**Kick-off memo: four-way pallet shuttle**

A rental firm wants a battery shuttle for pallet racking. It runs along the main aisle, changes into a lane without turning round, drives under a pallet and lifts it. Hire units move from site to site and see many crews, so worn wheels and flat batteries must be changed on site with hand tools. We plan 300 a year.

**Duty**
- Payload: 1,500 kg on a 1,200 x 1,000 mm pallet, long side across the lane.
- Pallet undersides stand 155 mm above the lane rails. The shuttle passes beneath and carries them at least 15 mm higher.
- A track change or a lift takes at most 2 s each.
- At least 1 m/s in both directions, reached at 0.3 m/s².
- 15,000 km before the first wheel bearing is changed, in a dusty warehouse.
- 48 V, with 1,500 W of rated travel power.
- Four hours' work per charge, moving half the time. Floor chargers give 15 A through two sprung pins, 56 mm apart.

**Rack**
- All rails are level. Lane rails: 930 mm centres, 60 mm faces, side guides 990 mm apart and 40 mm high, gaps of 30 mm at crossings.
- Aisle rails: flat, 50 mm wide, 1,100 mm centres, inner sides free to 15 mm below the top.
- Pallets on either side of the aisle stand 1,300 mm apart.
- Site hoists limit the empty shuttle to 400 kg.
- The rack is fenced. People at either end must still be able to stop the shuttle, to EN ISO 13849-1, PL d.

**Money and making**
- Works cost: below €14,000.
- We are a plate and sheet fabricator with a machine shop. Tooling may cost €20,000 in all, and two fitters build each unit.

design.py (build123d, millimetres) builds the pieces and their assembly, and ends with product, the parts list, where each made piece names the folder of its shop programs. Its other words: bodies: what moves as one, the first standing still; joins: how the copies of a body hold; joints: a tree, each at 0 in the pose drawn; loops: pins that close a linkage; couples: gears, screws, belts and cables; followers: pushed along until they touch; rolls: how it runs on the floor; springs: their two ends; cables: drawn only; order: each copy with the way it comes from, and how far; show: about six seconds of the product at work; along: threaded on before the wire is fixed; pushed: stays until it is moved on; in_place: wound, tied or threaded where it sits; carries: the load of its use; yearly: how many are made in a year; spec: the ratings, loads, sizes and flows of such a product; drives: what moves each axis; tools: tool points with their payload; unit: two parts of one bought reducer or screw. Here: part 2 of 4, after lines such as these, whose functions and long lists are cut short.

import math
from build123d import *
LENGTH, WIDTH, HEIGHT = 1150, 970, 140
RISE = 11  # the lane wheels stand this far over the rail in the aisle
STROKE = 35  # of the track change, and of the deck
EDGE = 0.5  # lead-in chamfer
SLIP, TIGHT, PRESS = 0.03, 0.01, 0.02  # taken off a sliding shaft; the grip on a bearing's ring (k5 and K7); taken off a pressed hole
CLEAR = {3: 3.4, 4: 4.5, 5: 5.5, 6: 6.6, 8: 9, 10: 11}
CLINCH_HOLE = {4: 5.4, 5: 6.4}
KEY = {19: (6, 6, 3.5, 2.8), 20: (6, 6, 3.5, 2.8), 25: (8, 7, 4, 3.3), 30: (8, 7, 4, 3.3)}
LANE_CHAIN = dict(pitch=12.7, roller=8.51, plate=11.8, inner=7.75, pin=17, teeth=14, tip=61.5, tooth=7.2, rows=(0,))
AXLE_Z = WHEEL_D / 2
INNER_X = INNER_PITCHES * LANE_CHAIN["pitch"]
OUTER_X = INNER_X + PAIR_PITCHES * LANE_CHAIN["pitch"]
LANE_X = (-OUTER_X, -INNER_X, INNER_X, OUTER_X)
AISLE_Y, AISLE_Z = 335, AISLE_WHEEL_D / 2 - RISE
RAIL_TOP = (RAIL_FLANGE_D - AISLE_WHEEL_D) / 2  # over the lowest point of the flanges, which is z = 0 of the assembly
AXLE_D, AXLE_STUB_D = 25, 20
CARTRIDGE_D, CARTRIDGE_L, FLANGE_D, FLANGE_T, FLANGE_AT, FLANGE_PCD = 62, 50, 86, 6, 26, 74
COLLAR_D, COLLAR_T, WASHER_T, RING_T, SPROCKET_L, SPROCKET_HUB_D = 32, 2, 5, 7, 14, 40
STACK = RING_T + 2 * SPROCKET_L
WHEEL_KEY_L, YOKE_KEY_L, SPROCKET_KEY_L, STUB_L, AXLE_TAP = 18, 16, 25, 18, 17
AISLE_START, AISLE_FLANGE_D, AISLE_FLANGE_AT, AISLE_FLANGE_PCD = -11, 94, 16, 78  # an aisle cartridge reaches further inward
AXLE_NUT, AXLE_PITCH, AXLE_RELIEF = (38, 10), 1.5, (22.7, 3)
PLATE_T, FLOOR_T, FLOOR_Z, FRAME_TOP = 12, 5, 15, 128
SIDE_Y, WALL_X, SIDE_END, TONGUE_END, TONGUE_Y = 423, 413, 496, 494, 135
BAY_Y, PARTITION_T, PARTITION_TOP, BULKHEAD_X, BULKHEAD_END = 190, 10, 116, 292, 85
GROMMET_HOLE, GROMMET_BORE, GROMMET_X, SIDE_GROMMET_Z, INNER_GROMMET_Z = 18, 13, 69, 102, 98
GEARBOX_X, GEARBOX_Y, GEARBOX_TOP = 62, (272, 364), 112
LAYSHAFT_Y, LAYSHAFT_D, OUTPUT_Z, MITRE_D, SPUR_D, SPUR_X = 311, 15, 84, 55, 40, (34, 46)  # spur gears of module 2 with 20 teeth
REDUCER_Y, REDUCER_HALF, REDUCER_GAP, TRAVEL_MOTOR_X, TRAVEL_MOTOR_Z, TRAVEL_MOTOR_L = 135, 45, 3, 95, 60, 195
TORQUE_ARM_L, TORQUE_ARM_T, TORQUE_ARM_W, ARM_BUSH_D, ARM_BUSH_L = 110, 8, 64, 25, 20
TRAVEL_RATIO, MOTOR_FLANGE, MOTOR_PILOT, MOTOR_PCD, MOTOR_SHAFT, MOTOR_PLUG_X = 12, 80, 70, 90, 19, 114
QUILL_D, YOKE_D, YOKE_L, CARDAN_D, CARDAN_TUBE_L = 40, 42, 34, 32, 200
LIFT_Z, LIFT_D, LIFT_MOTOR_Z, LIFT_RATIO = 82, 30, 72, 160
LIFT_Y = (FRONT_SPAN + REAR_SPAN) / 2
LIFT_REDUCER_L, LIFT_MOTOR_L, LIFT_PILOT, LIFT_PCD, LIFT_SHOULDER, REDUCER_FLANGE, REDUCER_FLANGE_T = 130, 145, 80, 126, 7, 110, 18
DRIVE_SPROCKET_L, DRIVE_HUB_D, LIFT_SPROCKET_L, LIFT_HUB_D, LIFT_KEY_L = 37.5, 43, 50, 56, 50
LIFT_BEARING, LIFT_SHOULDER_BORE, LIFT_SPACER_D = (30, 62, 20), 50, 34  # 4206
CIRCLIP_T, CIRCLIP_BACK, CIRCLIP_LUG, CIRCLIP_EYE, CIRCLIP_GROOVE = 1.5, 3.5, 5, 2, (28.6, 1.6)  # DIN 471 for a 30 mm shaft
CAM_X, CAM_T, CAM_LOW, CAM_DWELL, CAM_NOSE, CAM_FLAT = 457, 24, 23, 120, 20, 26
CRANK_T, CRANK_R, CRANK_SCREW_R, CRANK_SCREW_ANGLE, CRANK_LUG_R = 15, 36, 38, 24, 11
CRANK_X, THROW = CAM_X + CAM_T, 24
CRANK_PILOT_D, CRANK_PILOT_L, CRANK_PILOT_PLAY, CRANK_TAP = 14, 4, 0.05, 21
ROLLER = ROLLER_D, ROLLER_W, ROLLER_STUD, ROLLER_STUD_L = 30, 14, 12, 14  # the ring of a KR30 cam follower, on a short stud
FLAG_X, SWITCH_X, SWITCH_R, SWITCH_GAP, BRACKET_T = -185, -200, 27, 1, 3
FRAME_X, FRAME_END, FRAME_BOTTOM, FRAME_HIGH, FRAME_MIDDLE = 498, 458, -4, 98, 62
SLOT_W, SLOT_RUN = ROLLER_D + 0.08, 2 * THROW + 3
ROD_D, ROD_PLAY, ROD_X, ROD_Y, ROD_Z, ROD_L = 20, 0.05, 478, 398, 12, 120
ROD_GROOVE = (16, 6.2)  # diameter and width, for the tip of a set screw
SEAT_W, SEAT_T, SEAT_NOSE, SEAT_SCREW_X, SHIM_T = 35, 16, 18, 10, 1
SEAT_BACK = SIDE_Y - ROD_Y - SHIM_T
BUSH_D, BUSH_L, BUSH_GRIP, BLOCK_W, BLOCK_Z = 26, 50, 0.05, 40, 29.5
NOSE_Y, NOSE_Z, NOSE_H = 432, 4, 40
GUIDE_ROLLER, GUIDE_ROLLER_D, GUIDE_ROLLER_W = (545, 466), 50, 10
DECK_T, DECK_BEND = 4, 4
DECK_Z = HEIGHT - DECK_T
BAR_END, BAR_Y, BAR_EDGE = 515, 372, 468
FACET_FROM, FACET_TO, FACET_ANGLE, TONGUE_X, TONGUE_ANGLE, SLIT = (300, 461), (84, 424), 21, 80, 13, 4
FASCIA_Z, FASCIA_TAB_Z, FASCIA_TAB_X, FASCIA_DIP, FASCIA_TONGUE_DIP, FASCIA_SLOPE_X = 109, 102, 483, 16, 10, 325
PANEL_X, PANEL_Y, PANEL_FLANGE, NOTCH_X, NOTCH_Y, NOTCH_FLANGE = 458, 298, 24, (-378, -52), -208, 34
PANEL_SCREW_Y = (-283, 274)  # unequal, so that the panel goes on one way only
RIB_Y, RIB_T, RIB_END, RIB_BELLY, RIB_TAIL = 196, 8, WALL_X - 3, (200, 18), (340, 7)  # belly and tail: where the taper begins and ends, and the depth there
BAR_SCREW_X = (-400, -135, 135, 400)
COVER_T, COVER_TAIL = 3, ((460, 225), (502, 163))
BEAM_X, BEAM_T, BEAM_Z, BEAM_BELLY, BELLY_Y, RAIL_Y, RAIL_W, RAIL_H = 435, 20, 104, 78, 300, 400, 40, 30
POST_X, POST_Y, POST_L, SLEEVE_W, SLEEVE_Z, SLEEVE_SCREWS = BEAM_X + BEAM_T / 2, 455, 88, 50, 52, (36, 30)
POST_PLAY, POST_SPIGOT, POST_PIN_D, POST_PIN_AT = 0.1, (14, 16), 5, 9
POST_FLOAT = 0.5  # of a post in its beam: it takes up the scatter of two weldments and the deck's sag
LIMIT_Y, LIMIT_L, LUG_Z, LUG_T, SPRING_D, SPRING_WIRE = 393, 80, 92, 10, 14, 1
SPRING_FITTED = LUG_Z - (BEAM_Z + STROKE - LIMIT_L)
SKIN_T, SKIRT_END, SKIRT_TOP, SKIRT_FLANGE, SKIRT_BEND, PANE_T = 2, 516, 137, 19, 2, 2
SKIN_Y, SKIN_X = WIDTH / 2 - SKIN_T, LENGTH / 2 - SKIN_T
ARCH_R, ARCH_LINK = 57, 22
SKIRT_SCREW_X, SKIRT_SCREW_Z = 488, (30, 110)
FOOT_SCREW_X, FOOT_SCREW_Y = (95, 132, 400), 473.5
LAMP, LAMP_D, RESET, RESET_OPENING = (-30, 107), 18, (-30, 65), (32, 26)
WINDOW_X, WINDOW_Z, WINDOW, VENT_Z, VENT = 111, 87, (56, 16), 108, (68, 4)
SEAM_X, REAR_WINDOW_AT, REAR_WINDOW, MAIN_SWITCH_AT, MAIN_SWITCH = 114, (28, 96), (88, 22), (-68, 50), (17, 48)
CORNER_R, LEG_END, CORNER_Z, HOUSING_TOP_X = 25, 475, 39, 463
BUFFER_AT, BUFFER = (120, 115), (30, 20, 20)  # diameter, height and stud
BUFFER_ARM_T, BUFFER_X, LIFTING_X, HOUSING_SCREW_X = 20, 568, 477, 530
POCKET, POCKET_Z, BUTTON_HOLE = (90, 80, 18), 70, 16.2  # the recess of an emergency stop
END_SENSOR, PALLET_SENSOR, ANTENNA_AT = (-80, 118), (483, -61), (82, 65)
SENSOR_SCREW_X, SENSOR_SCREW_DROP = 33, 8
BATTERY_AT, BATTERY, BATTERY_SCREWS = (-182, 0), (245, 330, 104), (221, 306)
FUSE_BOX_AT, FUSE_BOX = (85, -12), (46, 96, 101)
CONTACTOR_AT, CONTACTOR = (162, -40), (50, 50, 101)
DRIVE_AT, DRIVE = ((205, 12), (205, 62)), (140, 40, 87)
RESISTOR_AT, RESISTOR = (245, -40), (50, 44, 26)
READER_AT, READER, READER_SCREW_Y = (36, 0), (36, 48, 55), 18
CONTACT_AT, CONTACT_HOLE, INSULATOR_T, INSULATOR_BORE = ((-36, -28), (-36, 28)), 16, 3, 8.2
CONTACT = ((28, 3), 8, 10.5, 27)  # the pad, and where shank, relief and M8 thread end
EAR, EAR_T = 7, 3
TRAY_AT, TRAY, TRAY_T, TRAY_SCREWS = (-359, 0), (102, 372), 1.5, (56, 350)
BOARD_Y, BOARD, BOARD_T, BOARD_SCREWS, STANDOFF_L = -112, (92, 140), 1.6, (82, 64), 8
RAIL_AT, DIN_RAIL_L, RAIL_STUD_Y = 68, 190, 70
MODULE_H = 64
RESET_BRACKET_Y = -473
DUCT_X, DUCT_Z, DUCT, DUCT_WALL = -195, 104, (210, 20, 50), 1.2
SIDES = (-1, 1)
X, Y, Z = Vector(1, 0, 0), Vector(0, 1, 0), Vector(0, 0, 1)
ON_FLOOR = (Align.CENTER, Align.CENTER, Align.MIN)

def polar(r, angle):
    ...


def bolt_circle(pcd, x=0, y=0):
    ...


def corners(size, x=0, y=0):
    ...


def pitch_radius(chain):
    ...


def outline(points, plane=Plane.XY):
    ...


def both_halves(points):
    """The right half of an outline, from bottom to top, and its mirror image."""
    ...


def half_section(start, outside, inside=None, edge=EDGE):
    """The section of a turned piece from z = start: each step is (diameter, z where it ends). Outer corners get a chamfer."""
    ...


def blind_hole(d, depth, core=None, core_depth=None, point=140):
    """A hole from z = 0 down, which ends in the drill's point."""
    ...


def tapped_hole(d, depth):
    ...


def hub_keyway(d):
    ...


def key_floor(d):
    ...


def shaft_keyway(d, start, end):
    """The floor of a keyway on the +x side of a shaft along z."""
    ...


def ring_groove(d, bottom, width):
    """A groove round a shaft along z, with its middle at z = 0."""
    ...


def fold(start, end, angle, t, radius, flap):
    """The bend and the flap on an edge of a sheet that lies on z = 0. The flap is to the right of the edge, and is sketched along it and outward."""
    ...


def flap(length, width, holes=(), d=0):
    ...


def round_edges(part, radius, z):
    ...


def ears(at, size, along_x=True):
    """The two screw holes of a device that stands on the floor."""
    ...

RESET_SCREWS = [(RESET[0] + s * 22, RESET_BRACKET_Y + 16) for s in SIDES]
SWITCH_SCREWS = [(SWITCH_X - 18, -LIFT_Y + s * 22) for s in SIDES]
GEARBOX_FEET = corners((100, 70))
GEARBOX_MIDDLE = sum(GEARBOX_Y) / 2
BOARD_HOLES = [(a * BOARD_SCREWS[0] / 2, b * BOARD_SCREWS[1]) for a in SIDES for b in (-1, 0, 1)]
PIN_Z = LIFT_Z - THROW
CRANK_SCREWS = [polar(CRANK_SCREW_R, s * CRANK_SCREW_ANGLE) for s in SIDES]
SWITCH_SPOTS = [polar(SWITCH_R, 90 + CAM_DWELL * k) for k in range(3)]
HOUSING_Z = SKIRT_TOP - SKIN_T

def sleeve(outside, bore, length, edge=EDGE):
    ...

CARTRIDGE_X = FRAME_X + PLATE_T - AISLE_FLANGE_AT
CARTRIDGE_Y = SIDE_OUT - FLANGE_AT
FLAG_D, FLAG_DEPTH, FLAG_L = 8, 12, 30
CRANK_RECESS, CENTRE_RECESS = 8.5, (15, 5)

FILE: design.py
def make_crank():
    """Two stud holes, so that one crank serves both ends of a shaft."""
    a = Vector(CRANK_SCREWS[1])
    way = Vector(polar(1, CRANK_SCREW_ANGLE + math.degrees(math.acos((CRANK_R - CRANK_LUG_R) / CRANK_SCREW_R))))
    flip = lambda v: (v.X, -v.Y)
    with BuildPart() as p:
        with BuildSketch():
            with BuildLine():
                ThreePointArc(way * CRANK_R, (-CRANK_R, 0), flip(way * CRANK_R))
                Line(flip(way * CRANK_R), flip(a + way * CRANK_LUG_R))
                RadiusArc(flip(a + way * CRANK_LUG_R), flip(a + X * CRANK_LUG_R), -CRANK_LUG_R)
                Line(flip(a + X * CRANK_LUG_R), a + X * CRANK_LUG_R)
                RadiusArc(a + X * CRANK_LUG_R, a + way * CRANK_LUG_R, -CRANK_LUG_R)
                Line(a + way * CRANK_LUG_R, way * CRANK_R)
            make_face()
            with Locations(*(polar(THROW, s * (180 - CAM_DWELL / 2)) for s in SIDES)):
                Circle(ROLLER_STUD / 2, mode=Mode.SUBTRACT)
            with Locations((CRANK_SCREW_R, 0)):
                Circle(8 / 2, mode=Mode.SUBTRACT)
        extrude(amount=CRANK_T)
        with Locations(*((x, y, CRANK_T) for x, y in CRANK_SCREWS)):
            CounterBoreHole(CLEAR[8] / 2, 14 / 2, CRANK_RECESS)
        with Locations((0, 0, CRANK_T)):
            CounterBoreHole(CLEAR[8] / 2, CENTRE_RECESS[0] / 2, CENTRE_RECESS[1])
        Cylinder(CRANK_PILOT_D / 2, CRANK_PILOT_L + EDGE, align=ON_FLOOR, mode=Mode.SUBTRACT)
    return p.part


def make_switch_bracket():
    t, head, width, foot = BRACKET_T, 72, 64, 26
    root = FLOOR_Z + 2 * t - LIFT_Z
    with BuildPart() as p:
        with BuildSketch():
            Circle(head / 2)
            Rectangle(width, -root, align=(Align.CENTER, Align.MAX))
            Circle(LIFT_D / 2 + 2, mode=Mode.SUBTRACT)
            with Locations(*SWITCH_SPOTS):
                Circle(8.5 / 2, mode=Mode.SUBTRACT)
        extrude(amount=t)
        add(fold((-width / 2, root), (width / 2, root), -90, t, t, flap(width, foot - 2 * t, [(width / 2 + y + LIFT_Y, SWITCH_X - x - 2 * t) for x, y in SWITCH_SCREWS], CLEAR[5])))
    return p.part


# ---------------------------------------------------------------- lifting frames

def crank_slot():
    """The roller carries the shuttle on the flat floor. The roof is arched about the shaft, so that the lifted frame stays up while the deck moves."""
    r, end, shaft = SLOT_W / 2, X * SLOT_RUN / 2, Y * (THROW - STROKE)
    out = (end - shaft).normalized().rotate(Axis.Z, math.degrees(math.acos(THROW / (end - shaft).length)))
    foot, eave, arch_end = end - Y * r, end + out * r, shaft + out * (THROW + r)
    flip = lambda v: (-v.X, v.Y)
    with BuildSketch() as s:
        with BuildLine():
            Line(flip(foot), foot)
            ThreePointArc(foot, end + X * r, eave)
            Line(eave, arch_end)
            ThreePointArc(arch_end, shaft + Y * (THROW + r), flip(arch_end))
            Line(flip(arch_end), flip(eave))
            ThreePointArc(flip(eave), flip(end + X * r), flip(foot))
        make_face()
    return s.sketch


def make_frame_plate():
    """Of wear plate: the crank rollers run in its two slots, close beside the wheels."""
    shoulder, tip = SIDE_Y + 2, NOSE_Z + NOSE_H
    with BuildPart() as p:
        with BuildSketch():
            add(outline(both_halves([(FRAME_END, FRAME_BOTTOM), (FRAME_END, tip + 6), (shoulder, FRAME_HIGH), (BAY_Y, FRAME_HIGH), (BAY_Y - FRAME_HIGH + FRAME_MIDDLE, FRAME_MIDDLE)])))
            with Locations(*((s * LIFT_Y, PIN_Z) for s in SIDES)):
                add(crank_slot(), mode=Mode.SUBTRACT)
            for d, spots in (
                (CARTRIDGE_D, [(s * AISLE_Y, AISLE_Z) for s in SIDES]),
                (6, [q for s in SIDES for q in bolt_circle(AISLE_FLANGE_PCD, s * AISLE_Y, AISLE_Z)]),
            ):
                with Locations(*spots):
                    Circle(d / 2, mode=Mode.SUBTRACT)
        extrude(amount=PLATE_T)
        chamfer(round_edges(p.part, CARTRIDGE_D / 2, PLATE_T), EDGE)
        chamfer([e for slot in p.faces().sort_by(Axis.Z)[0].inner_wires() if len(slot.edges()) > 1 for e in slot.edges()], EDGE)
    return p.part


def make_guide_block():
    with BuildPart() as p:
        Box(BLOCK_W, BLOCK_W, BUSH_L, align=ON_FLOOR)
        Hole(BUSH_D / 2)
        chamfer(round_edges(p.part, BUSH_D / 2, BUSH_L), EDGE)
    return p.part


def make_bush():
    """A bought bush that needs no grease. Its bore closes to the rod's size as it is pressed in."""
    return sleeve(BUSH_D + BUSH_GRIP, ROD_D + BUSH_GRIP, BUSH_L)


def make_guide_rod():
    """The set screw of each seat stands in a groove, so that the bush can't drag the rod along."""
    with BuildPart() as p:
        revolve(half_section(0, [(ROD_D - ROD_PLAY, ROD_L)], edge=1), axis=Axis.Z)
        for z in (SEAT_T / 2, ROD_L - SEAT_T / 2):
            with Locations((0, 0, z)):
                add(ring_groove(ROD_D, *ROD_GROOVE), mode=Mode.SUBTRACT)
            chamfer([e for s in SIDES for e in round_edges(p.part, (ROD_D - ROD_PLAY) / 2, z + s * ROD_GROOVE[1] / 2)], EDGE)
    return p.part


def make_rod_seat():
    with BuildPart() as p:
        with Locations((0, (SEAT_BACK - SEAT_NOSE) / 2)):
            Box(SEAT_W, SEAT_BACK + SEAT_NOSE, SEAT_T, align=ON_FLOOR)
        Hole(ROD_D / 2)
        chamfer(round_edges(p.part, ROD_D / 2, SEAT_T), EDGE)
        with Locations(*(Pos(s * SEAT_SCREW_X, SEAT_BACK, SEAT_T / 2) * Rot(-90, 0, 0) for s in SIDES)):
            add(tapped_hole(8, 12.5), mode=Mode.SUBTRACT)
        with BuildSketch(Plane.XZ):
            with Locations((0, SEAT_T / 2)):
                Circle(6 / 2)
        extrude(amount=SEAT_NOSE, mode=Mode.SUBTRACT)
    return p.part


def make_seat_shim():
    """Chosen at assembly, from 0.5 to 1.5 thick, so that the frame slides freely on both its rods."""
    with BuildPart() as p:
        with BuildSketch():
            Rectangle(SEAT_W, SEAT_T)
            with Locations(*((s * SEAT_SCREW_X, -SEAT_T / 2) for s in SIDES)):
                SlotCenterToCenter(SEAT_T, CLEAR[8], rotation=90, mode=Mode.SUBTRACT)
        extrude(amount=SHIM_T)
    return p.part


def make_nose():
    """The corner of a lifting frame, about the stud of its guide roller."""
    x, y, gap = *GUIDE_ROLLER, 2
    root, end, side = FRAME_X + PLATE_T, SKIN_X - gap, SKIN_Y - SKIN_T - gap
    with BuildPart() as p:
        with BuildSketch() as s:
            add(outline([(u - x, v - y) for u, v in ((root, NOSE_Y), (end, NOSE_Y), (end, side), (SKIRT_END + 3, side), (SKIRT_END + 3, FRAME_END + 6), (root, FRAME_END))]))
            fillet(s.vertices().sort_by(Axis((0, 0, 0), (1, 1, 0)))[-1], CORNER_R - SKIN_T - gap)
            Circle(10 / 2, mode=Mode.SUBTRACT)
        extrude(amount=NOSE_H / 2, both=True)
    return p.part


# ---------------------------------------------------------------- deck

DECK_ROLLER_Z = LIFT_Z + CAM_LOW + ROLLER_D / 2


def make_deck_beam():
    """Its belly runs on past the rollers, where the moment is greatest, and is only notched over the lift shafts."""
    end = BAR_EDGE - 1
    with BuildPart() as p:
        with BuildSketch():
            add(outline(both_halves([(BELLY_Y, BEAM_BELLY), (BELLY_Y + BEAM_Z - BEAM_BELLY, BEAM_Z), (end, BEAM_Z), (end, DECK_Z)])))
            with Locations(*((s * LIFT_Y, BEAM_BELLY) for s in SIDES)):
                SlotCenterToCenter(2 * (LIFT_Z - BEAM_BELLY), LIFT_SPACER_D + 3, rotation=90, mode=Mode.SUBTRACT)
            for d, y, z in ((ROLLER_STUD, LIFT_Y, DECK_ROLLER_Z), (POST_PIN_D - PRESS, POST_Y, BEAM_Z + POST_PIN_AT)):
                with Locations(*((s * y, z) for s in SIDES)):
                    Circle(d / 2, mode=Mode.SUBTRACT)
        extrude(amount=BEAM_T)
        for hole, y in ((blind_hole(POST_SPIGOT[0] + POST_FLOAT, POST_SPIGOT[1] + 2, point=118), POST_Y), (tapped_hole(8, 15), LIMIT_Y)):
            with Locations(*(Pos(s * y, BEAM_Z, BEAM_T / 2) * Rot(90, 0, 0) for s in SIDES)):
                add(hole, mode=Mode.SUBTRACT)
        with Locations(*(Pos(y, DECK_Z, BEAM_T / 2) * Rot(-90, 0, 0) for y in PANEL_SCREW_Y)):
            add(tapped_hole(4, 9), mode=Mode.SUBTRACT)
    return p.part


def make_corner_cover():
    """It closes the deck over a cam and its crank."""
    (x0, y0), (x1, y1), near, far = *COVER_TAIL, PANEL_Y - 6, BAR_Y - 2
    with BuildPart() as p:
        extrude(outline([(BEAM_X, near), (x0, near), (x0, y0), (x1, y1), (BAR_END, y1), (BAR_END, far), (BEAM_X, far)]), amount=COVER_T / 2, both=True)
    return p.part


def make_deck_rail():
    with BuildPart() as p:
        Box(2 * BEAM_X, RAIL_W, RAIL_H, align=(Align.CENTER, Align.CENTER, Align.MAX))
        with Locations(*((x, 0) for x in BAR_SCREW_X)):
            add(tapped_hole(4, 9), mode=Mode.SUBTRACT)
    return p.part


POST_PIN_HOLE = POST_PIN_D + 3 * POST_FLOAT


def make_deck_post():
    """It stands upright in its bush and hangs in the beam by a loose spigot and a cross pin, so the loaded deck can sag without prising it."""
    with BuildPart() as p:
        revolve(half_section(-POST_L, [(ROD_D - POST_PLAY, -POST_FLOAT), POST_SPIGOT]), axis=Axis.Z)
        with BuildSketch(Plane.YZ):
            with Locations((0, POST_PIN_AT)):
                Circle(POST_PIN_HOLE / 2)
        extrude(amount=ROD_D, both=True, mode=Mode.SUBTRACT)
    return p.part


SLEEVE_RECESS = 7


def make_deck_sleeve():
    with BuildPart() as p:
        Box(SLEEVE_W, BLOCK_W, BUSH_L, align=ON_FLOOR)
        Hole(BUSH_D / 2)
        chamfer(round_edges(p.part, BUSH_D / 2, BUSH_L), EDGE)
        with Locations(*(Pos(x, BLOCK_W / 2, z) * Rot(-90, 0, 0) for x, z in corners(SLEEVE_SCREWS, 0, BUSH_L / 2))):
            CounterBoreHole(CLEAR[6] / 2, 11 / 2, SLEEVE_RECESS)
    return p.part


def make_limit_spring():
    return sleeve(SPRING_D, SPRING_D - 2 * SPRING_WIRE, SPRING_FITTED, 0)


def make_bar_plate():
    """The top of a lifting bar. Its outer edge is folded down in two long facets and a middle tongue."""
    (x0, y0), (x1, y1), reach = FACET_FROM, FACET_TO, BAR_EDGE - 0.2
    flat = lambda plan, angle: (plan - (DECK_BEND + DECK_T) * math.sin(math.radians(angle))) / math.cos(math.radians(angle))
    span = math.hypot(x0 - x1, y0 - y1)
    cos, sin = (x0 - x1) / span, (y0 - y1) / span
    facet = [(0, 0), (span, 0), (span - (reach - y1) * sin, flat((reach - y1) * cos, FACET_ANGLE)), (0, flat((reach - y0) / cos, FACET_ANGLE))]
    with BuildPart() as p:
        with BuildSketch():
            add(outline(both_halves([(BAR_END, BAR_Y), (BAR_END, BAR_EDGE), (x0 + SLIT, BAR_EDGE), (x0 + SLIT, y0), (x0, y0), (x1, y1)])))
            with Locations(*((s * x, y) for s in SIDES for x, y in ((x0 + SLIT / 2, y0), (x1 - SLIT / 2, y1)))):
                Circle(SLIT / 2, mode=Mode.SUBTRACT)  # bend reliefs
        extrude(amount=DECK_T)
        with Locations(*((x, RAIL_Y, DECK_T) for x in BAR_SCREW_X)):
            CounterSinkHole(CLEAR[4] / 2, 2.24 * 4 / 2, counter_sink_angle=90)
        wing = fold(FACET_FROM, FACET_TO, -FACET_ANGLE, DECK_T, DECK_BEND, outline(facet))
        add([wing, wing.mirror(Plane.YZ)])
        add(fold((TONGUE_X, y1), (-TONGUE_X, y1), -TONGUE_ANGLE, DECK_T, DECK_BEND, flap(2 * TONGUE_X, flat(reach - y1, TONGUE_ANGLE))))
    return p.part


def make_fascia():
    x = TONGUE_X + 1
    with BuildPart() as p:
        with BuildSketch():
            add(outline(both_halves([(x, FASCIA_TAB_Z), (x, FASCIA_Z), (FASCIA_TAB_X, FASCIA_Z), (FASCIA_TAB_X, FASCIA_TAB_Z), (BAR_END, FASCIA_TAB_Z), (BAR_END, HEIGHT), (FASCIA_SLOPE_X, HEIGHT), (x, HEIGHT - FASCIA_DIP), (x, HEIGHT - FASCIA_TONGUE_DIP)])))
            with Locations(*((s * SKIRT_SCREW_X, DECK_Z - 3) for s in SIDES)):
                SlotOverall(42, 5, mode=Mode.SUBTRACT)
        extrude(amount=DECK_T)
    return p.part


def make_centre_panel():
    bend = DECK_T + DECK_BEND
    y, notch, end, (left, right) = PANEL_Y - bend, NOTCH_Y + bend, BEAM_X - 2, NOTCH_X
    with BuildPart() as p:
        with BuildSketch():
            Rectangle(2 * PANEL_X, 2 * y)
            with Locations((left, -y)):
                Rectangle(right - left, notch + y, align=Align.MIN, mode=Mode.SUBTRACT)
            with Locations((left + SLIT / 2, notch), (right - SLIT / 2, notch)):
                Circle(SLIT / 2, mode=Mode.SUBTRACT)  # bend reliefs
        extrude(amount=DECK_T)
        with Locations(*((s * POST_X, v, DECK_T) for s in SIDES for v in PANEL_SCREW_Y)):
            CounterSinkHole(CLEAR[4] / 2, 2.24 * 4 / 2, counter_sink_angle=90)
        for a, b, height in (((end, y), (-end, y), PANEL_FLANGE), ((-end, -y), (left, -y), PANEL_FLANGE), ((right, -y), (end, -y), PANEL_FLANGE), ((left + SLIT, notch), (right - SLIT, notch), NOTCH_FLANGE)):
            add(fold(a, b, -90, DECK_T, DECK_BEND, flap(abs(b[0] - a[0]), height - bend)))
    return p.part


def make_panel_rib():
    """Stitch welded under the centre panel, over a partition. Its tails pass over the lift chains"""
    with BuildPart() as p:
        extrude(outline(both_halves([(x, -depth) for x, depth in (RIB_BELLY, RIB_TAIL, (RIB_END, RIB_TAIL[1]), (RIB_END, 0))])), amount=RIB_T / 2, both=True)
    return p.part


# ---------------------------------------------------------------- skirts and end housings

SKIRT_ROOT = FLOOR_Z - FLOOR_T + SKIRT_BEND  # the feet reach under the floor
ARCH_FOOT = math.sqrt(ARCH_R ** 2 - (AXLE_Z - SKIRT_ROOT) ** 2)


def skirt_face(left, right):
    """A length of skirt with its wheel arches and end screw holes."""
    with BuildSketch() as s:
        with Locations((left, SKIRT_ROOT)):
            Rectangle(right - left, SKIRT_TOP - SKIRT_ROOT, align=Align.MIN)
        with Locations(*((x, AXLE_Z) for x in LANE_X)):
            Circle(ARCH_R, mode=Mode.SUBTRACT)
        with Locations(*((k * (INNER_X + OUTER_X) / 2, 0) for k in SIDES)):
            Rectangle(OUTER_X - INNER_X, 2 * (AXLE_Z + ARCH_LINK), mode=Mode.SUBTRACT)
        with Locations(*((k * SKIRT_SCREW_X, z) for k in SIDES for z in SKIRT_SCREW_Z)):
            Circle(CLEAR[5] / 2, mode=Mode.SUBTRACT)
    return s.sketch


def skirt_foot(left, right):
    bend = SKIN_T + SKIRT_BEND
    holes = [(s * x - left, WIDTH / 2 - bend - FOOT_SCREW_Y) for s in SIDES for x in FOOT_SCREW_X if left < s * x < right]
    return fold((left, SKIRT_ROOT), (right, SKIRT_ROOT), -90, SKIN_T, SKIRT_BEND, flap(right - left, SKIRT_FLANGE - bend, holes, CLINCH_HOLE[5]))


def make_front_skirt():
    with BuildPart() as p:
        with BuildSketch():
            add(skirt_face(-SKIRT_END, SKIRT_END))
            with Locations(*((s * WINDOW_X, WINDOW_Z) for s in SIDES)):
                RectangleRounded(*WINDOW, 2, mode=Mode.SUBTRACT)
            with Locations(*((s * WINDOW_X, VENT_Z) for s in SIDES)):
                SlotOverall(*VENT, mode=Mode.SUBTRACT)
            with Locations(RESET):
                RectangleRounded(*RESET_OPENING, 3, mode=Mode.SUBTRACT)
            with Locations(LAMP):
                Circle((LAMP_D + 0.5) / 2, mode=Mode.SUBTRACT)
        extrude(amount=SKIN_T)
        for left, right in ((-SKIRT_END, -OUTER_X - ARCH_FOOT), (ARCH_FOOT - INNER_X, INNER_X - ARCH_FOOT), (OUTER_X + ARCH_FOOT, SKIRT_END)):
            add(skirt_foot(left, right))
    return p.part


def make_rear_left_skirt():
    seam = SEAM_X + EDGE
    with BuildPart() as p:
        with BuildSketch():
            add(skirt_face(seam, SKIRT_END))
            for x, length in ((458, 52), (502, 10)):
                with Locations((x, SKIRT_TOP - 9)):
                    SlotOverall(length, 4, mode=Mode.SUBTRACT)
        extrude(amount=SKIN_T)
        for left, right in ((seam, INNER_X - ARCH_FOOT), (OUTER_X + ARCH_FOOT, SKIRT_END)):
            add(skirt_foot(left, right))
    return p.part


def make_rear_right_skirt():
    with BuildPart() as p:
        add(make_rear_left_skirt())
        mirror(about=Plane.YZ, mode=Mode.REPLACE)
    return p.part


def make_rear_middle_skirt():
    seam = SEAM_X - EDGE
    with BuildPart() as p:
        with BuildSketch():
            add(skirt_face(-seam, seam))
            with Locations(REAR_WINDOW_AT):
                RectangleRounded(*REAR_WINDOW, 2, mode=Mode.SUBTRACT)
            with Locations(MAIN_SWITCH_AT):
                Rectangle(*MAIN_SWITCH, mode=Mode.SUBTRACT)
        extrude(amount=SKIN_T)
        add(skirt_foot(-seam, seam))
    return p.part


def pane(opening):
    with BuildPart() as p:
        with BuildSketch():
            RectangleRounded(opening[0] + 12, opening[1] + 12, 3)
        extrude(amount=PANE_T)
    return p.part


def make_front_pane():
    return pane(WINDOW)


def make_rear_pane():
    return pane(REAR_WINDOW)


def make_housing_wall():
    """The end face, wrapped round both corners. Its legs tuck in behind the skirts; the corners are cut away for the guide rollers."""
    y, x, high = SKIN_Y - CORNER_R, LENGTH / 2 - CORNER_R, HOUSING_Z - CORNER_Z
    tuck, low = x - SKIRT_END + 2, FLOOR_Z + 5 - CORNER_Z
    with BuildSketch() as leg:
        add(outline([(0, 0), (high, 0), (high, x - LEG_END), (low, x - LEG_END), (low, tuck), (0, tuck)]))
        with Locations(*((z - CORNER_Z, x - SKIRT_SCREW_X) for z in SKIRT_SCREW_Z)):
            Circle(CLINCH_HOLE[5] / 2, mode=Mode.SUBTRACT)
    with BuildPart() as p:
        with BuildSketch():
            add(outline(both_halves([(y - 14, FLOOR_Z), (y - 14, CORNER_Z), (y, CORNER_Z), (y, HOUSING_Z)])))
            with Locations((0, POCKET_Z)):
                RectangleRounded(POCKET[0] - 2 * SKIN_T, POCKET[1] - 2 * SKIN_T, 2 * SKIN_T, mode=Mode.SUBTRACT)
            with Locations(END_SENSOR, ANTENNA_AT):
                Circle(12.5 / 2, mode=Mode.SUBTRACT)
            with Locations(*((s * BUFFER_AT[0], BUFFER_AT[1]) for s in SIDES)):
                Circle(BUFFER[0] / 2 + 2, mode=Mode.SUBTRACT)
        extrude(amount=SKIN_T)
        corner = fold((y, CORNER_Z), (y, HOUSING_Z), -90, SKIN_T, CORNER_R - SKIN_T, leg.sketch)
        add([corner, corner.mirror(Plane.YZ)])
    return p.part


def make_housing_top():
    """Cut back at both ends, where the cams and the deck's rollers rise through it."""
    x, end = BAR_END + 3, LENGTH / 2
    half = [(HOUSING_TOP_X, 215), (500, 160), (x, 160), (x, SKIN_Y), (end, SKIN_Y)]
    with BuildPart() as p:
        with BuildSketch() as s:
            add(outline([*((u, -v) for u, v in half), *reversed(half)]))
            fillet(s.vertices().group_by(Axis.X)[-1], CORNER_R)
            for d, at in ((CLEAR[5], HOUSING_SCREW_X), (CLEAR[10], LIFTING_X)):
                with Locations(*((at, k * BUFFER_AT[0]) for k in SIDES)):
                    Circle(d / 2, mode=Mode.SUBTRACT)
            with Locations(PALLET_SENSOR):
                Circle(12.5 / 2, mode=Mode.SUBTRACT)
        extrude(amount=SKIN_T)
    return p.part


def make_stop_pocket():
    """A tray behind the end face, wide enough for a palm and for fingers round the button"""
    bend = SKIN_T + SKIRT_BEND
    x, y = POCKET[0] / 2 - bend, POCKET[1] / 2 - bend
    ring = [(-x, -y), (x, -y), (x, y), (-x, y)]
    with BuildPart() as p:
        with BuildSketch():
            Rectangle(2 * x, 2 * y)
            Circle(BUTTON_HOLE / 2, mode=Mode.SUBTRACT)
        extrude(amount=SKIN_T)
        for a, b in zip(ring, ring[1:] + ring[:1]):
            along = (Vector(b) - Vector(a)).normalized() * SKIN_T / 2
            add(fold(Vector(a) + along, Vector(b) - along, 90, SKIN_T, SKIRT_BEND, flap(math.dist(a, b) - SKIN_T, POCKET[2] - bend)))
    return p.part


# ---------------------------------------------------------------- mounts for the electrics

def make_reset_bracket():
    t, width, foot, bend = BRACKET_T, 80, 26, 2 * BRACKET_T
    root = FLOOR_Z + bend - RESET[1]
    with BuildPart() as p:
        with BuildSketch():
            add(outline(both_halves([(width / 2, root), (width / 2, -16), (16, 16)])))
            Circle(BUTTON_HOLE / 2, mode=Mode.SUBTRACT)
        extrude(amount=t)
        add(fold((-width / 2, root), (width / 2, root), -90, t, t, flap(width, foot - bend, [(width / 2 + x - RESET[0], y - RESET_BRACKET_Y - bend) for x, y in RESET_SCREWS], CLEAR[5])))
    return p.part


def make_control_tray():
    x, y = TRAY[0] / 2, TRAY[1] / 2 - 2 * TRAY_T
    with BuildPart() as p:
        with BuildSketch():
            Rectangle(2 * x, 2 * y)
            for d, spots in ((CLEAR[5], corners(TRAY_SCREWS)), (4.2, [(u, v + BOARD_Y) for u, v in BOARD_HOLES]), (4, [(0, RAIL_AT + s * RAIL_STUD_Y) for s in SIDES])):
                with Locations(*spots):
                    Circle(d / 2, mode=Mode.SUBTRACT)
        extrude(amount=TRAY_T)
        for s in SIDES:
            add(fold((s * x, s * y), (-s * x, s * y), 90, TRAY_T, TRAY_T, flap(2 * x, 12)))
    return p.part


def make_interface_board():
    with BuildPart() as p:
        with BuildSketch():
            Rectangle(*BOARD)
            with Locations(*BOARD_HOLES):
                Circle(3.2 / 2, mode=Mode.SUBTRACT)
        extrude(amount=BOARD_T)
    return p.part


def make_charging_contact():
    (pad, thick), shank, neck, end = CONTACT
    with BuildPart() as p:
        revolve(half_section(-thick, [(pad, 0), (8, shank), (6.2, neck), (8, end)], edge=0.3), axis=Axis.Z)
    return p.part


def make_insulator():
    length = INSULATOR_T + FLOOR_T / 2 - 0.1
    with BuildPart() as p:
        revolve(half_section(0, [(34, INSULATOR_T), (CONTACT_HOLE - 0.3, length)], edge=0.3), axis=Axis.Z)
        Hole(INSULATOR_BORE / 2)
    return p.part


# ---------------------------------------------------------------- standard parts

def socket(across, top, depth):
    with BuildPart() as p:
        with BuildSketch(Plane.XY.offset(top)):
            RegularPolygon(across / 2, 6, major_radius=False)
        extrude(amount=-depth)
    return p.part


def make_screw(standard, d, length):
    r, tip = d / 2, min(0.12 * d, 0.6)
    cap, button = {3: 5.5, 4: 7, 5: 8.5, 6: 10, 8: 13}[d] / 2, {3: 5.7, 4: 7.6, 5: 9.5, 6: 10.5, 8: 14}[d] / 2
    head, key, depth = {
        "ISO4762": ([(r, 0), (cap, 0), (cap, 0.9 * d), (cap - 0.1 * d, d), (0, d)], {3: 2.5, 4: 3, 5: 4, 6: 5, 8: 6}, 0.55 * d),
        "ISO7380": ([(r, 0), (button, 0), (button, 0.08 * d), (0.8 * button, 0.33 * d), (0.45 * button, 0.55 * d), (0, 0.55 * d)], {3: 2, 4: 2.5, 5: 3, 6: 4, 8: 5}, 0.33 * d),
        "ISO10642": ([(r, -0.62 * d), (1.12 * d, 0), (0, 0)], {4: 2.5, 6: 4, 8: 5}, 0.44 * d),
        "ISO4026": ([(r, 0), (0, 0)], {6: 3}, 0.5 * d),
    }[standard]
    with BuildPart() as p:
        revolve(outline([(0, -length), (r - tip, -length), (r, tip - length), *head], Plane.XZ), axis=Axis.Z)
        add(socket(key[d], head[-1][1], depth), mode=Mode.SUBTRACT)
    return p.part


def make_nut(d, across, height):
    with BuildPart() as p:
        add(socket(across, height, height))
        Hole(d / 2)
    return p.part


def make_hex_bolt(d, length, across, height):
    with BuildPart() as p:
        revolve(half_section(-length, [(d, 0)], edge=0.6), axis=Axis.Z)
        add(Pos(0, 0, -1) * Cylinder(d / 2, 1, align=ON_FLOOR, mode=Mode.PRIVATE))
        add(socket(across, height, height))
    return p.part


def make_axle_nut():
    d, height = AXLE_NUT
    with BuildPart() as p:
        revolve(half_section(0, [(COLLAR_D, 1.5), (d, height)], [(AXLE_D, height)], 0), axis=Axis.Z)
        with PolarLocations(d / 2, 4, 45):
            Box(4, 5, height, align=ON_FLOOR, mode=Mode.SUBTRACT)  # for a hook spanner
    return p.part


def make_lock_nut(d, across, height, collar):
    with BuildPart() as p:
        add(socket(across, height, height))
        Cylinder(0.47 * across, collar, align=ON_FLOOR)
        Hole(d / 2)
    return p.part


def make_clinch_nut(d, body):
    with BuildPart() as p:
        revolve(half_section(-0.9, [(CLINCH_HOLE[d], 0), (body, 2)], [(d, 2)], 0), axis=Axis.Z)
    return p.part


def make_pin(d, length):
    with BuildPart() as p:
        revolve(half_section(0, [(d, length)], edge=0.1 * d), axis=Axis.Z)
    return p.part


def make_key(d, length, square=False):
    with BuildPart() as p:
        with BuildSketch():
            Rectangle(length, KEY[d][0]) if square else SlotOverall(length, KEY[d][0])
        extrude(amount=KEY[d][1])
    return p.part

def make_circlip():
    r = CIRCLIP_GROOVE[0] / 2
    with BuildPart() as p:
        with BuildSketch():
            with Locations((-CIRCLIP_BACK / 4, 0)):
                Circle(r + 3 * CIRCLIP_BACK / 4)
            with Locations(*(polar(r + CIRCLIP_LUG / 2, s * 13) for s in SIDES)):
                Circle(CIRCLIP_LUG / 2)
                Circle(CIRCLIP_EYE / 2, mode=Mode.SUBTRACT)
            Circle(r, mode=Mode.SUBTRACT)
            Rectangle(LIFT_D, 3, align=(Align.MIN, Align.CENTER), mode=Mode.SUBTRACT)
        extrude(amount=CIRCLIP_T)
    return p.part


def make_inner_ring(bearing):
    bore, outside, width = bearing
    return sleeve(bore + 0.32 * (outside - bore), bore, width, 0)


def make_outer_ring(bearing):
    bore, outside, width = bearing
    return sleeve(outside, bore + 0.34 * (outside - bore), width, 0.3)


def make_limit_bolt():
    with BuildPart() as p:
        revolve(half_section(-13, [(8, 0), (10, LIMIT_L), (16, LIMIT_L + 7)], edge=0.3), axis=Axis.Z)
        add(socket(5, LIMIT_L + 7, 4), mode=Mode.SUBTRACT)
    return p.part


def lane_pins(pitches):
    """The pins of a chain round two lane sprockets, the first at the origin and the second on +x."""
    pitch, teeth, r = LANE_CHAIN["pitch"], LANE_CHAIN["teeth"], pitch_radius(LANE_CHAIN)
    far = Vector(pitches * pitch, 0)
    pins = [Vector(k * pitch, r) if k <= pitches else far + Vector(polar(r, 90 - (k - pitches) * 360 / teeth)) for k in range(pitches + teeth // 2)]
    return pins + [far - q for q in pins]


def make_chain(chain, pins):
    plate, links = 1.5, list(zip(pins, pins[1:] + pins[:1]))
    rows = [Plane.XY.offset(z - chain["rows"][-1] / 2) for z in chain["rows"]]
    with BuildPart() as p:
        with BuildSketch(*rows):
            with Locations(*pins):
                Circle(chain["roller"] / 2)
        extrude(amount=chain["inner"] / 2, both=True)
        for first in (0, 1):
            under = chain["inner"] / 2 + first * plate
            with BuildSketch(*(row.offset(z) for row in rows for z in (under, -under - plate))):
                with Locations(*(Pos((a + b) / 2) * Rot(0, 0, math.degrees(math.atan2((b - a).Y, (b - a).X))) for a, b in links[first::2])):
                    SlotCenterToCenter(chain["pitch"], chain["plate"] - 1.2 * first)
            extrude(amount=plate)
        with BuildSketch():
            with Locations(*pins):
                Circle(chain["roller"] / 4)
        extrude(amount=chain["pin"] / 2, both=True)
    return p.part


def make_roller_stud(d, width, stud, length):
    with BuildPart() as p:
        revolve(half_section(-length, [(stud, 0), (round(2 * d / 3), 0.6), (stud + 2, 0.6 + width)], edge=0), axis=Axis.Z)
        add(socket(stud / 2, 0.6 + width, 5), mode=Mode.SUBTRACT)
    return p.part


def make_roller(d, width, stud):
    with BuildPart() as p:
        revolve(half_section(0.65, [(d, 0.6 + width)], [(stud + 2.05, 0.6 + width)]), axis=Axis.Z)
    return p.part


def make_guide_roller_stud():
    with BuildPart() as p:
        revolve(half_section(-16, [(10, 0), (18, 1), (14, 1 + GUIDE_ROLLER_W)], edge=0), axis=Axis.Z)
        add(socket(6, 1 + GUIDE_ROLLER_W, 5), mode=Mode.SUBTRACT)
    return p.part


def make_guide_roller():
    with BuildPart() as p:
        revolve(half_section(1.05, [(GUIDE_ROLLER_D, 1 + GUIDE_ROLLER_W)], [(14.05, 1 + GUIDE_ROLLER_W)], 1), axis=Axis.Z)
    return p.part


# ---------------------------------------------------------------- bought drive units

def sunk_key(d, start, end):
    with BuildPart() as p:
        extrude(shaft_keyway(d, start, end), amount=KEY[d][1])
    return p.part


def make_motor(length, plug_at, side):
    """An 80 mm servo with brake and encoder. The shaft points along +z; power and feedback plugs stand on one side."""
    with BuildPart() as p:
        with BuildSketch():
            RectangleRounded(MOTOR_FLANGE, MOTOR_FLANGE, 5)
            with Locations(*bolt_circle(MOTOR_PCD)):
                Circle(CLEAR[6] / 2, mode=Mode.SUBTRACT)
        extrude(amount=-10)
        with BuildSketch(Plane.XY.offset(-10)):
            Rectangle(MOTOR_FLANGE, MOTOR_FLANGE)
            with Locations(*corners((MOTOR_FLANGE, MOTOR_FLANGE))):
                RectangleRounded(32, 32, 6, mode=Mode.SUBTRACT)
        extrude(amount=38 - length)
        revolve(half_section(-length, [(72, 28 - length)], edge=3), axis=Axis.Z)
        Cylinder((MOTOR_PILOT - SLIP) / 2, 3, align=ON_FLOOR)
        with Locations(*((x, side * MOTOR_FLANGE / 2, -plug_at) for x in (-12, 14))):
            Box(18, 20, 22)
        revolve(half_section(35 - length, [(MOTOR_SHAFT + 0.05, 50 - length), (46, -20), (MOTOR_SHAFT + 0.05, 3)], edge=0), axis=Axis.Z, mode=Mode.SUBTRACT)
    return p.part


def make_rotor(length):
    with BuildPart() as p:
        revolve(half_section(36 - length, [(MOTOR_SHAFT, 50.05 - length), (45, -20.05), (MOTOR_SHAFT, 35)]), axis=Axis.Z)
        add(sunk_key(MOTOR_SHAFT, 8, 33))
    return p.part


def make_reducer_input(length):
    with BuildPart() as p:
        revolve(half_section(5, [(34, 40), (18, length)]), axis=Axis.Z)
        Cylinder(MOTOR_SHAFT / 2, 35, align=ON_FLOOR, mode=Mode.SUBTRACT)
        extrude(hub_keyway(MOTOR_SHAFT), amount=35, dir=Z, mode=Mode.SUBTRACT)
    return p.part


def motor_seat(length):
    """The room in a reducer for the motor's pilot and the input shaft, along +z from the motor's face."""
    with BuildPart() as p:
        revolve(half_section(0, [(MOTOR_PILOT, 4), (34.05, 40.05), (18.05, length + 1)], edge=0), axis=Axis.Z)
        with Locations(*bolt_circle(MOTOR_PCD)):
            Cylinder(6 / 2, 13, align=ON_FLOOR)
    return p.part


QUILL_END, QUILL_SCREW_AT = CARTRIDGE_Y - STACK - GEARBOX_MIDDLE, REDUCER_HALF + 5
TRAVEL_INPUT_L, LIFT_INPUT_L, CARRIER_AT = TRAVEL_MOTOR_X - QUILL_D / 2 - 0.5, 80, -65
TRAVEL_MOTOR_PLANE = Plane((TRAVEL_MOTOR_X, 0, TRAVEL_MOTOR_Z - FLOOR_Z), x_dir=Z, z_dir=-X)
TORQUE_ARM_PLANE = Plane((0, REDUCER_HALF, AXLE_Z - FLOOR_Z), x_dir=X, z_dir=Y)


def make_travel_reducer():
    with BuildPart() as p:
        with BuildSketch(Plane.XY.offset(REDUCER_GAP)):
            RectangleRounded(2 * REDUCER_HALF, 2 * REDUCER_HALF, 6)
        extrude(amount=92)
        with BuildSketch(TRAVEL_MOTOR_PLANE):
            Circle(38)
        extrude(amount=TRAVEL_MOTOR_X - REDUCER_HALF)
        with BuildSketch(TRAVEL_MOTOR_PLANE):
            RectangleRounded(MOTOR_FLANGE, MOTOR_FLANGE, 5)
        extrude(amount=15)
        add(TRAVEL_MOTOR_PLANE * motor_seat(TRAVEL_INPUT_L), mode=Mode.SUBTRACT)
        with Locations((0, 0, AXLE_Z - FLOOR_Z)):
            Cylinder(QUILL_D / 2 + 0.025, 2 * REDUCER_HALF, rotation=(90, 0, 0), mode=Mode.SUBTRACT)
        with BuildSketch(TORQUE_ARM_PLANE):
            with Locations(*bolt_circle(TORQUE_ARM_W)):
                Circle(6 / 2)
        extrude(amount=-12, mode=Mode.SUBTRACT)
    return p.part


def make_arm_bush():
    with BuildPart() as p:
        revolve(half_section(0, [(14, 2), (ARM_BUSH_D + 0.2, ARM_BUSH_L - 2), (14, ARM_BUSH_L)], [(8.2, ARM_BUSH_L)]), axis=Axis.Z)
    return p.part


def make_quill():
    """The hollow shaft of the travel reducer and of each transfer gearbox."""
    with BuildPart() as p:
        revolve(half_section(-REDUCER_HALF - 3, [(QUILL_D, QUILL_END)], [(AXLE_D, QUILL_END)]), axis=Axis.Z)
        extrude(hub_keyway(AXLE_D), amount=QUILL_END, both=True, mode=Mode.SUBTRACT)
        with BuildSketch(Plane.XZ):
            with Locations((0, QUILL_SCREW_AT)):
                Circle(6 / 2)
        extrude(amount=QUILL_D, mode=Mode.SUBTRACT)
    return p.part


# A transfer gearbox has a mitre pair from its hollow shaft to a layshaft beside it, and a spur pair from there up to the through output.
APEX, MITRE_TOE, MITRE_BACK, MESH_GAP = LAYSHAFT_Y - GEARBOX_MIDDLE, QUILL_D / 2 + 1, MITRE_D / 2 + 5.5, 0.3


def mitre_gear(bore):
    """Along +z from the point where the two axes meet."""
    r = MITRE_D / 2
    with BuildPart() as p:
        revolve(outline([(bore / 2, MITRE_TOE), (MITRE_TOE - MESH_GAP, MITRE_TOE), (r - MESH_GAP, r), (r - MESH_GAP, MITRE_BACK), (bore / 2, MITRE_BACK)], Plane.XZ), axis=Axis.Z)
    return p.part


def make_gearbox_input():
    with BuildPart() as p:
        add([make_quill(), Pos(0, 0, APEX) * Rot(180, 0, 0) * mitre_gear(QUILL_D)])
    return p.part


def make_gearbox_layshaft():
    with BuildPart() as p:
        revolve(half_section(MITRE_TOE, [(LAYSHAFT_D, SPUR_X[0]), (SPUR_D - MESH_GAP, SPUR_X[1]), (LAYSHAFT_D, GEARBOX_X - 3)], edge=0), axis=Axis.Z)
        add(mitre_gear(LAYSHAFT_D))
    return p.part


def make_gearbox():
    quill, layshaft = Plane((0, APEX, AXLE_Z - FLOOR_Z), z_dir=-Y), Plane((0, APEX, AXLE_Z - FLOOR_Z), z_dir=X)
    output = Plane((0, AISLE_Y - GEARBOX_MIDDLE, OUTPUT_Z - FLOOR_Z), z_dir=X)
    mitre, spur = (MITRE_D + 3, MITRE_TOE - 0.05, MITRE_BACK + 0.05), (SPUR_D + 5, SPUR_X[0] - 0.05, SPUR_X[1] + 0.05)
    with BuildPart() as p:
        with BuildSketch():
            RectangleRounded(2 * GEARBOX_X, GEARBOX_Y[1] - GEARBOX_Y[0], 5)
        extrude(amount=GEARBOX_TOP - FLOOR_Z)
        chamfer(p.edges().group_by(Axis.Z)[-1], 3)
        for axis, (d, start, end) in (
            (quill, (QUILL_D + 0.05, -GEARBOX_X, GEARBOX_X)), (quill, mitre), (layshaft, (LAYSHAFT_D + 0.05, MITRE_TOE, GEARBOX_X - 2.5)), (layshaft, mitre), (layshaft, spur),
            (output, (AXLE_STUB_D + 0.05, -GEARBOX_X, GEARBOX_X)), (output, spur),
        ):
            with BuildSketch(axis.offset(start)):
                Circle(d / 2)
            extrude(amount=end - start, mode=Mode.SUBTRACT)
        with Locations(*GEARBOX_FEET):
            Cylinder(8 / 2, 15, align=ON_FLOOR, mode=Mode.SUBTRACT)
    return p.part


OUTPUT_SHOULDER = GEARBOX_X + 4


def make_gearbox_output():
    end = OUTPUT_SHOULDER + STUB_L - EDGE
    with BuildPart() as p:
        revolve(half_section(-end, [(AXLE_STUB_D - SLIP, -OUTPUT_SHOULDER), (30, -GEARBOX_X - 0.05), (AXLE_STUB_D, SPUR_X[0]), (SPUR_D - MESH_GAP, SPUR_X[1]),
                                    (AXLE_STUB_D, GEARBOX_X + 0.05), (30, OUTPUT_SHOULDER), (AXLE_STUB_D - SLIP, end)]), axis=Axis.Z)
        add([sunk_key(AXLE_STUB_D, *sorted((s * (OUTPUT_SHOULDER + 1), s * (end - 1)))) for s in SIDES])
    return p.part


def make_lift_reducer():
    """A three-stage unit of the 115 frame. Its output points along +z from the mounting face."""
    with BuildPart() as p:
        with BuildSketch():
            RectangleRounded(REDUCER_FLANGE, REDUCER_FLANGE, 12)
            with Locations(*bolt_circle(LIFT_PCD)):
                Circle(CLEAR[8] / 2, mode=Mode.SUBTRACT)
        extrude(amount=-REDUCER_FLANGE_T)
        revolve(half_section(-LIFT_REDUCER_L, [(106, -REDUCER_FLANGE_T), (LIFT_PILOT - SLIP, LIFT_SHOULDER - 1)], edge=1), axis=Axis.Z)
        add(Pos(0, 0, -LIFT_REDUCER_L) * motor_seat(LIFT_INPUT_L), mode=Mode.SUBTRACT)
        revolve(half_section(CARRIER_AT, [(76, -20), (45.05, LIFT_SHOULDER)], edge=0), axis=Axis.Z, mode=Mode.SUBTRACT)
    return p.part


def make_lift_output():
    end = LIFT_SHOULDER + 2 * DRIVE_SPROCKET_L
    with BuildPart() as p:
        revolve(half_section(CARRIER_AT + 1, [(75, -20.05), (45, LIFT_SHOULDER), (LIFT_D - SLIP, end)]), axis=Axis.Z)
        revolve(half_section(CARRIER_AT, [(18.2, LIFT_INPUT_L + 1 - LIFT_REDUCER_L)], edge=0), axis=Axis.Z, mode=Mode.SUBTRACT)
        add(sunk_key(LIFT_D, LIFT_SHOULDER + 1, end - 1))
    return p.part


def fork():
    """Two ears about the y axis, on a hub that ends at x = -16."""
    with BuildPart() as p:
        with BuildSketch(Plane.XZ.offset(12.5), Plane.XZ.offset(-YOKE_D / 2)):
            Circle(10)
            Rectangle(17, 20, align=(Align.MAX, Align.CENTER))
            Circle(5.02, mode=Mode.SUBTRACT)
        extrude(amount=YOKE_D / 2 - 12.5)
        Cylinder(YOKE_D / 2 - 0.2, 60, rotation=(0, 90, 0), mode=Mode.INTERSECT)
    return p.part


def make_yoke():
    hub = Plane((-YOKE_L, 0, 0), x_dir=Z, z_dir=X)
    with BuildPart() as p:
        add(hub * sleeve(YOKE_D, AXLE_STUB_D, STUB_L))
        add(fork())
        extrude(hub * hub_keyway(AXLE_STUB_D), amount=STUB_L, dir=X, mode=Mode.SUBTRACT)
        with Locations((STUB_L / 2 - YOKE_L, 0)):
            Cylinder(6 / 2, YOKE_D, align=ON_FLOOR, mode=Mode.SUBTRACT)
    return p.part


def make_cardan_cross():
    with BuildPart() as p:
        Box(16, 18, 18)
        Cylinder(5, YOKE_D - 2)
        Cylinder(5, YOKE_D - 2, rotation=(90, 0, 0))
    return p.part


CARDAN_AXIS = Plane((0, 0, 0), x_dir=Z, z_dir=X)


def make_cardan_tube():
    with BuildPart() as p:
        add(CARDAN_AXIS * revolve(half_section(16, [(YOKE_D, 26), (CARDAN_D, CARDAN_TUBE_L)]), axis=Axis.Z, mode=Mode.PRIVATE))
        add(Rot(90, 0, 0) * Rot(0, 0, 180) * fork())
        add(CARDAN_AXIS * socket(20.05, CARDAN_TUBE_L, 150), mode=Mode.SUBTRACT)
    return p.part


def make_cardan_spline():
    with BuildPart() as p:
        add(CARDAN_AXIS * revolve(half_section(16, [(YOKE_D, 26), (CARDAN_D - 4, 110)]), axis=Axis.Z, mode=Mode.PRIVATE))
        add(Rot(90, 0, 0) * Rot(0, 0, 180) * fork())
        add(CARDAN_AXIS * socket(20, 210, 100))
    return p.part


# ---------------------------------------------------------------- bought electrics

def case(size, radius=3):
    with BuildPart() as p:
        with BuildSketch():
            RectangleRounded(size[0], size[1], radius)
        extrude(amount=size[2])
    return p.part


def feet(size, along_x=True):
    with BuildPart() as p:
        with BuildSketch():
            RectangleRounded(size[0] + 4 * EAR, 24, 3) if along_x else RectangleRounded(24, size[1] + 4 * EAR, 3)
            with Locations(*ears((0, 0), size, along_x)):
                Circle(CLEAR[5] / 2, mode=Mode.SUBTRACT)
        extrude(amount=EAR_T)
    return p.part


BATTERY_PLUG = (15, 90, 20)


def make_battery():
    with BuildPart() as p:
        add(case(BATTERY, 6))
        with Locations(((BATTERY[0] + BATTERY_PLUG[0]) / 2, 0, BATTERY[2] - BATTERY_PLUG[2] / 2)):
            Box(*BATTERY_PLUG)
        with Locations(*((0, s * 130, BATTERY[2]) for s in SIDES)):
            Box(110, 30, 30, mode=Mode.SUBTRACT)  # grips
        with Locations(*((x, y, EAR_T) for x, y in corners(BATTERY))):
            Box(48, 48, BATTERY[2], align=ON_FLOOR, mode=Mode.SUBTRACT)  # leaves a foot at each corner
        with Locations(*corners(BATTERY_SCREWS)):
            Hole(CLEAR[5] / 2)
    return p.part


def make_fuse_box():
    with BuildPart() as p:
        add([case(FUSE_BOX), feet(FUSE_BOX, False)])
    return p.part


def make_contactor():
    with BuildPart() as p:
        add([case(CONTACTOR, 8), feet(CONTACTOR)])
        with Locations((0, 14, CONTACTOR[2])):
            Box(20, 14, 14, align=ON_FLOOR)  # coil plug
    return p.part


def make_servo_drive():
    with BuildPart() as p:
        add([case(DRIVE, 2), feet(DRIVE)])
        with Locations((48, 0, DRIVE[2])):
            Box(36, 24, 14, align=ON_FLOOR)  # supply terminals
        with Locations(*((x, DRIVE[1] / 2, 12) for x in range(-54, 55, 12))):
            Box(6, 8, 64, align=ON_FLOOR, mode=Mode.SUBTRACT)  # cooling fins
    return p.part


def make_braking_resistor():
    with BuildPart() as p:
        add([case(RESISTOR, 2), feet(RESISTOR)])
    return p.part


def make_code_reader():
    with BuildPart() as p:
        add(case(READER))
        Cylinder(9, 3, align=ON_FLOOR, mode=Mode.SUBTRACT)
        with Locations(*((0, s * READER_SCREW_Y) for s in SIDES)):
            Cylinder(4 / 2, 9, align=ON_FLOOR, mode=Mode.SUBTRACT)
    return p.part


DIN_W, DIN_H = 35, 7.5  # EN 60715 top-hat rail


def make_din_rail():
    with BuildPart() as p:
        extrude(outline(both_halves([(13.5, 0), (13.5, DIN_H - 1), (DIN_W / 2, DIN_H - 1), (DIN_W / 2, DIN_H), (12.5, DIN_H), (12.5, 1)]), Plane.XZ), amount=DIN_RAIL_L / 2, both=True)
        with Locations(*((0, s * RAIL_STUD_Y) for s in SIDES)):
            Hole(CLEAR[4] / 2)
    return p.part


def make_module(width):
    """A housing that clips onto the top-hat rail, with a plain shoulder for the terminals on each side."""
    hook = [(DIN_W / 2, DIN_H), (DIN_W / 2, DIN_H - 1), (DIN_W / 2 - 0.7, DIN_H - 1), (DIN_W / 2 + 0.5, 3)]
    with BuildPart() as p:
        extrude(outline(both_halves([*hook, (45, 3), (45, MODULE_H - 14), (24, MODULE_H - 14), (24, MODULE_H)]), Plane.XZ), amount=width / 2, both=True)
    return p.part


def make_side_sensor():
    with BuildPart() as p:
        add(case((52, 32, 30)))
        with BuildSketch():
            with Locations((0, -SENSOR_SCREW_DROP)):
                SlotCenterToCenter(2 * SENSOR_SCREW_X, 12)
            with Locations(*((s * SENSOR_SCREW_X, -SENSOR_SCREW_DROP) for s in SIDES)):
                Circle(CLEAR[4] / 2, mode=Mode.SUBTRACT)
        extrude(amount=3)
        with Locations(*((s * 11, 0, 30) for s in SIDES)):
            Cylinder(7, 2, mode=Mode.SUBTRACT)  # emitter and receiver
    return p.part


def barrel(steps, start):
    with BuildPart() as p:
        revolve(half_section(start, steps), axis=Axis.Z)
    return p.part


EYE_L, SWITCH_L, BUTTON_L, ANTENNA_L, LAMP_CASE = 40, 28, 24, 14, (30, 24, 7)
SWITCH_FACE = FLAG_X - FLAG_D / 2 - SWITCH_GAP - SWITCH_X


def make_photo_eye():
    return barrel([(10, -22), (12, 0), (18, 2)], -EYE_L)


def make_position_switch():
    return barrel([(6.5, -16), (8, SWITCH_FACE)], -SWITCH_L)


def make_stop_button():
    return barrel([(14, -12), (16, 0), (24, 6), (14, 10), (40, 20)], -BUTTON_L)


def make_reset_button():
    return barrel([(14, -12), (16, 0), (24, 8), (20, 10)], -BUTTON_L)


def make_antenna():
    return barrel([(12, 0), (46, 7)], -ANTENNA_L)


def make_lamp():
    """A flat module behind the skirt, with its lens flush in the hole and its lead at one side."""
    with BuildPart() as p:
        add(Pos(0, 0, -SKIN_T - LAMP_CASE[2]) * case(LAMP_CASE))
        Cylinder(LAMP_D / 2, SKIN_T, align=(Align.CENTER, Align.CENTER, Align.MAX))
    return p.part


def make_buffer():
    return barrel([(8, 0), BUFFER[:2]], -BUFFER[2])


def make_main_switch():
    w, h = MAIN_SWITCH
    with BuildPart() as p:
        add(case((w + 3, h + 4, 1.5), 1.5))
        Box(w - 0.2, h - 0.2, 28, align=(Align.CENTER, Align.CENTER, Align.MAX))
        extrude(outline([(h / 2 + 0.5, -SKIN_T), (h / 2 - 1, -9), (1 - h / 2, -9), (-h / 2 - 0.5, -SKIN_T)], Plane.YZ), amount=4, both=True)  # catches
        extrude(outline([(-16, 1), (16, 1), (16, 2), (-16, 1.6)], Plane.YZ), amount=5.5, both=True)  # rocker
    return p.part


def make_cable_lug():
    with BuildPart() as p:
        with BuildSketch():
            Circle(7.5)
            Rectangle(6, 22, align=(Align.CENTER, Align.MIN))
            Circle(8.4 / 2, mode=Mode.SUBTRACT)
        extrude(amount=1)
        with Locations((0, 17, 3.6)):
            Cylinder(3.4, 10, rotation=(90, 0, 0))
    return p.part


def make_grommet():
    with BuildPart() as p:
        revolve(half_section(-1.5, [(GROMMET_HOLE + 4, 0), (GROMMET_HOLE + 0.2, PLATE_T)], [(GROMMET_BORE, PLATE_T)]), axis=Axis.Z)
    return p.part


def make_trunking():
    length, depth, height = DUCT
    with BuildPart() as p:
        Box(length, depth, height)
        Box(length, depth - 2 * DUCT_WALL, height - 2 * DUCT_WALL, mode=Mode.SUBTRACT)
    return p.part


# ---------------------------------------------------------------- places

def spot(x, y, z):
    return Vector(x, y, z + RISE + RAIL_TOP)


def place(x, y, z, axis=Z, across=None):
    """At a point of the lowered body, with the piece's z along axis. Its x is across: upward on a lying piece."""
    return Plane(spot(x, y, z), x_dir=across or (Z if abs(Vector(axis).Z) < 0.5 else X), z_dir=axis).location


def on_axis(z, flipped=False):
    return Pos(0, 0, z) * Rot(180 * flipped, 0, 0)


def in_keyway(d, z):
    return Pos(key_floor(d), 0, z) * Rot(0, 90, 0)


def on_key(d, z, length):
    return Pos(key_floor(d) + KEY[d][1] + length, 0, z) * Rot(0, 90, 0)


def way(location):
    return tuple(Plane(location).z_dir)


HALF_TURNS = (Rot(0, 0, 0), Rot(0, 0, 180))  # front then rear; right then left
UP = Pos(0, 0, STROKE)
LANE = [place(x, s * CARTRIDGE_Y, AXLE_Z, Y * s) for s in SIDES for x in LANE_X]
CROSS = [place(0, s * CARTRIDGE_Y, AXLE_Z, Y * s) for s in SIDES]
ENDS = [(1, -1), (1, 1), (-1, -1), (-1, 1)]  # the corners: right front, right rear, left front, left rear
AISLE = [place(a * CARTRIDGE_X, b * AISLE_Y, AISLE_Z, X * a) for a, b in ENDS]
HUBS = LANE + AISLE
CHAINED = LANE + CROSS
# Each axle has two rows; the outer wheels use one and fill the other with a spacer.
ROWS = (on_axis(-RING_T, True), on_axis(-STACK))
USED_ROWS = [(1,), (0, 1), (0, 1), (0,)] * 2 + [(0, 1)] * 2
SPROCKETS = [(i, row) for i, rows in enumerate(USED_ROWS) for row in rows]
SPACERS = [(i, 1 - rows[0]) for i, rows in enumerate(USED_ROWS) if len(rows) == 1]
ROW_Y = (CARTRIDGE_Y - RING_T - LANE_CHAIN["tooth"] / 2, CARTRIDGE_Y - STACK + LANE_CHAIN["tooth"] / 2)
CROSS_SHAFT = place(0, 0, AXLE_Z, Y)
QUILLS = [place(0, REDUCER_Y, AXLE_Z, -Y), *(place(0, s * GEARBOX_MIDDLE, AXLE_Z, Y * s) for s in SIDES)]
TRAVEL_MOTOR = place(0, REDUCER_Y, FLOOR_Z) * TRAVEL_MOTOR_PLANE.location
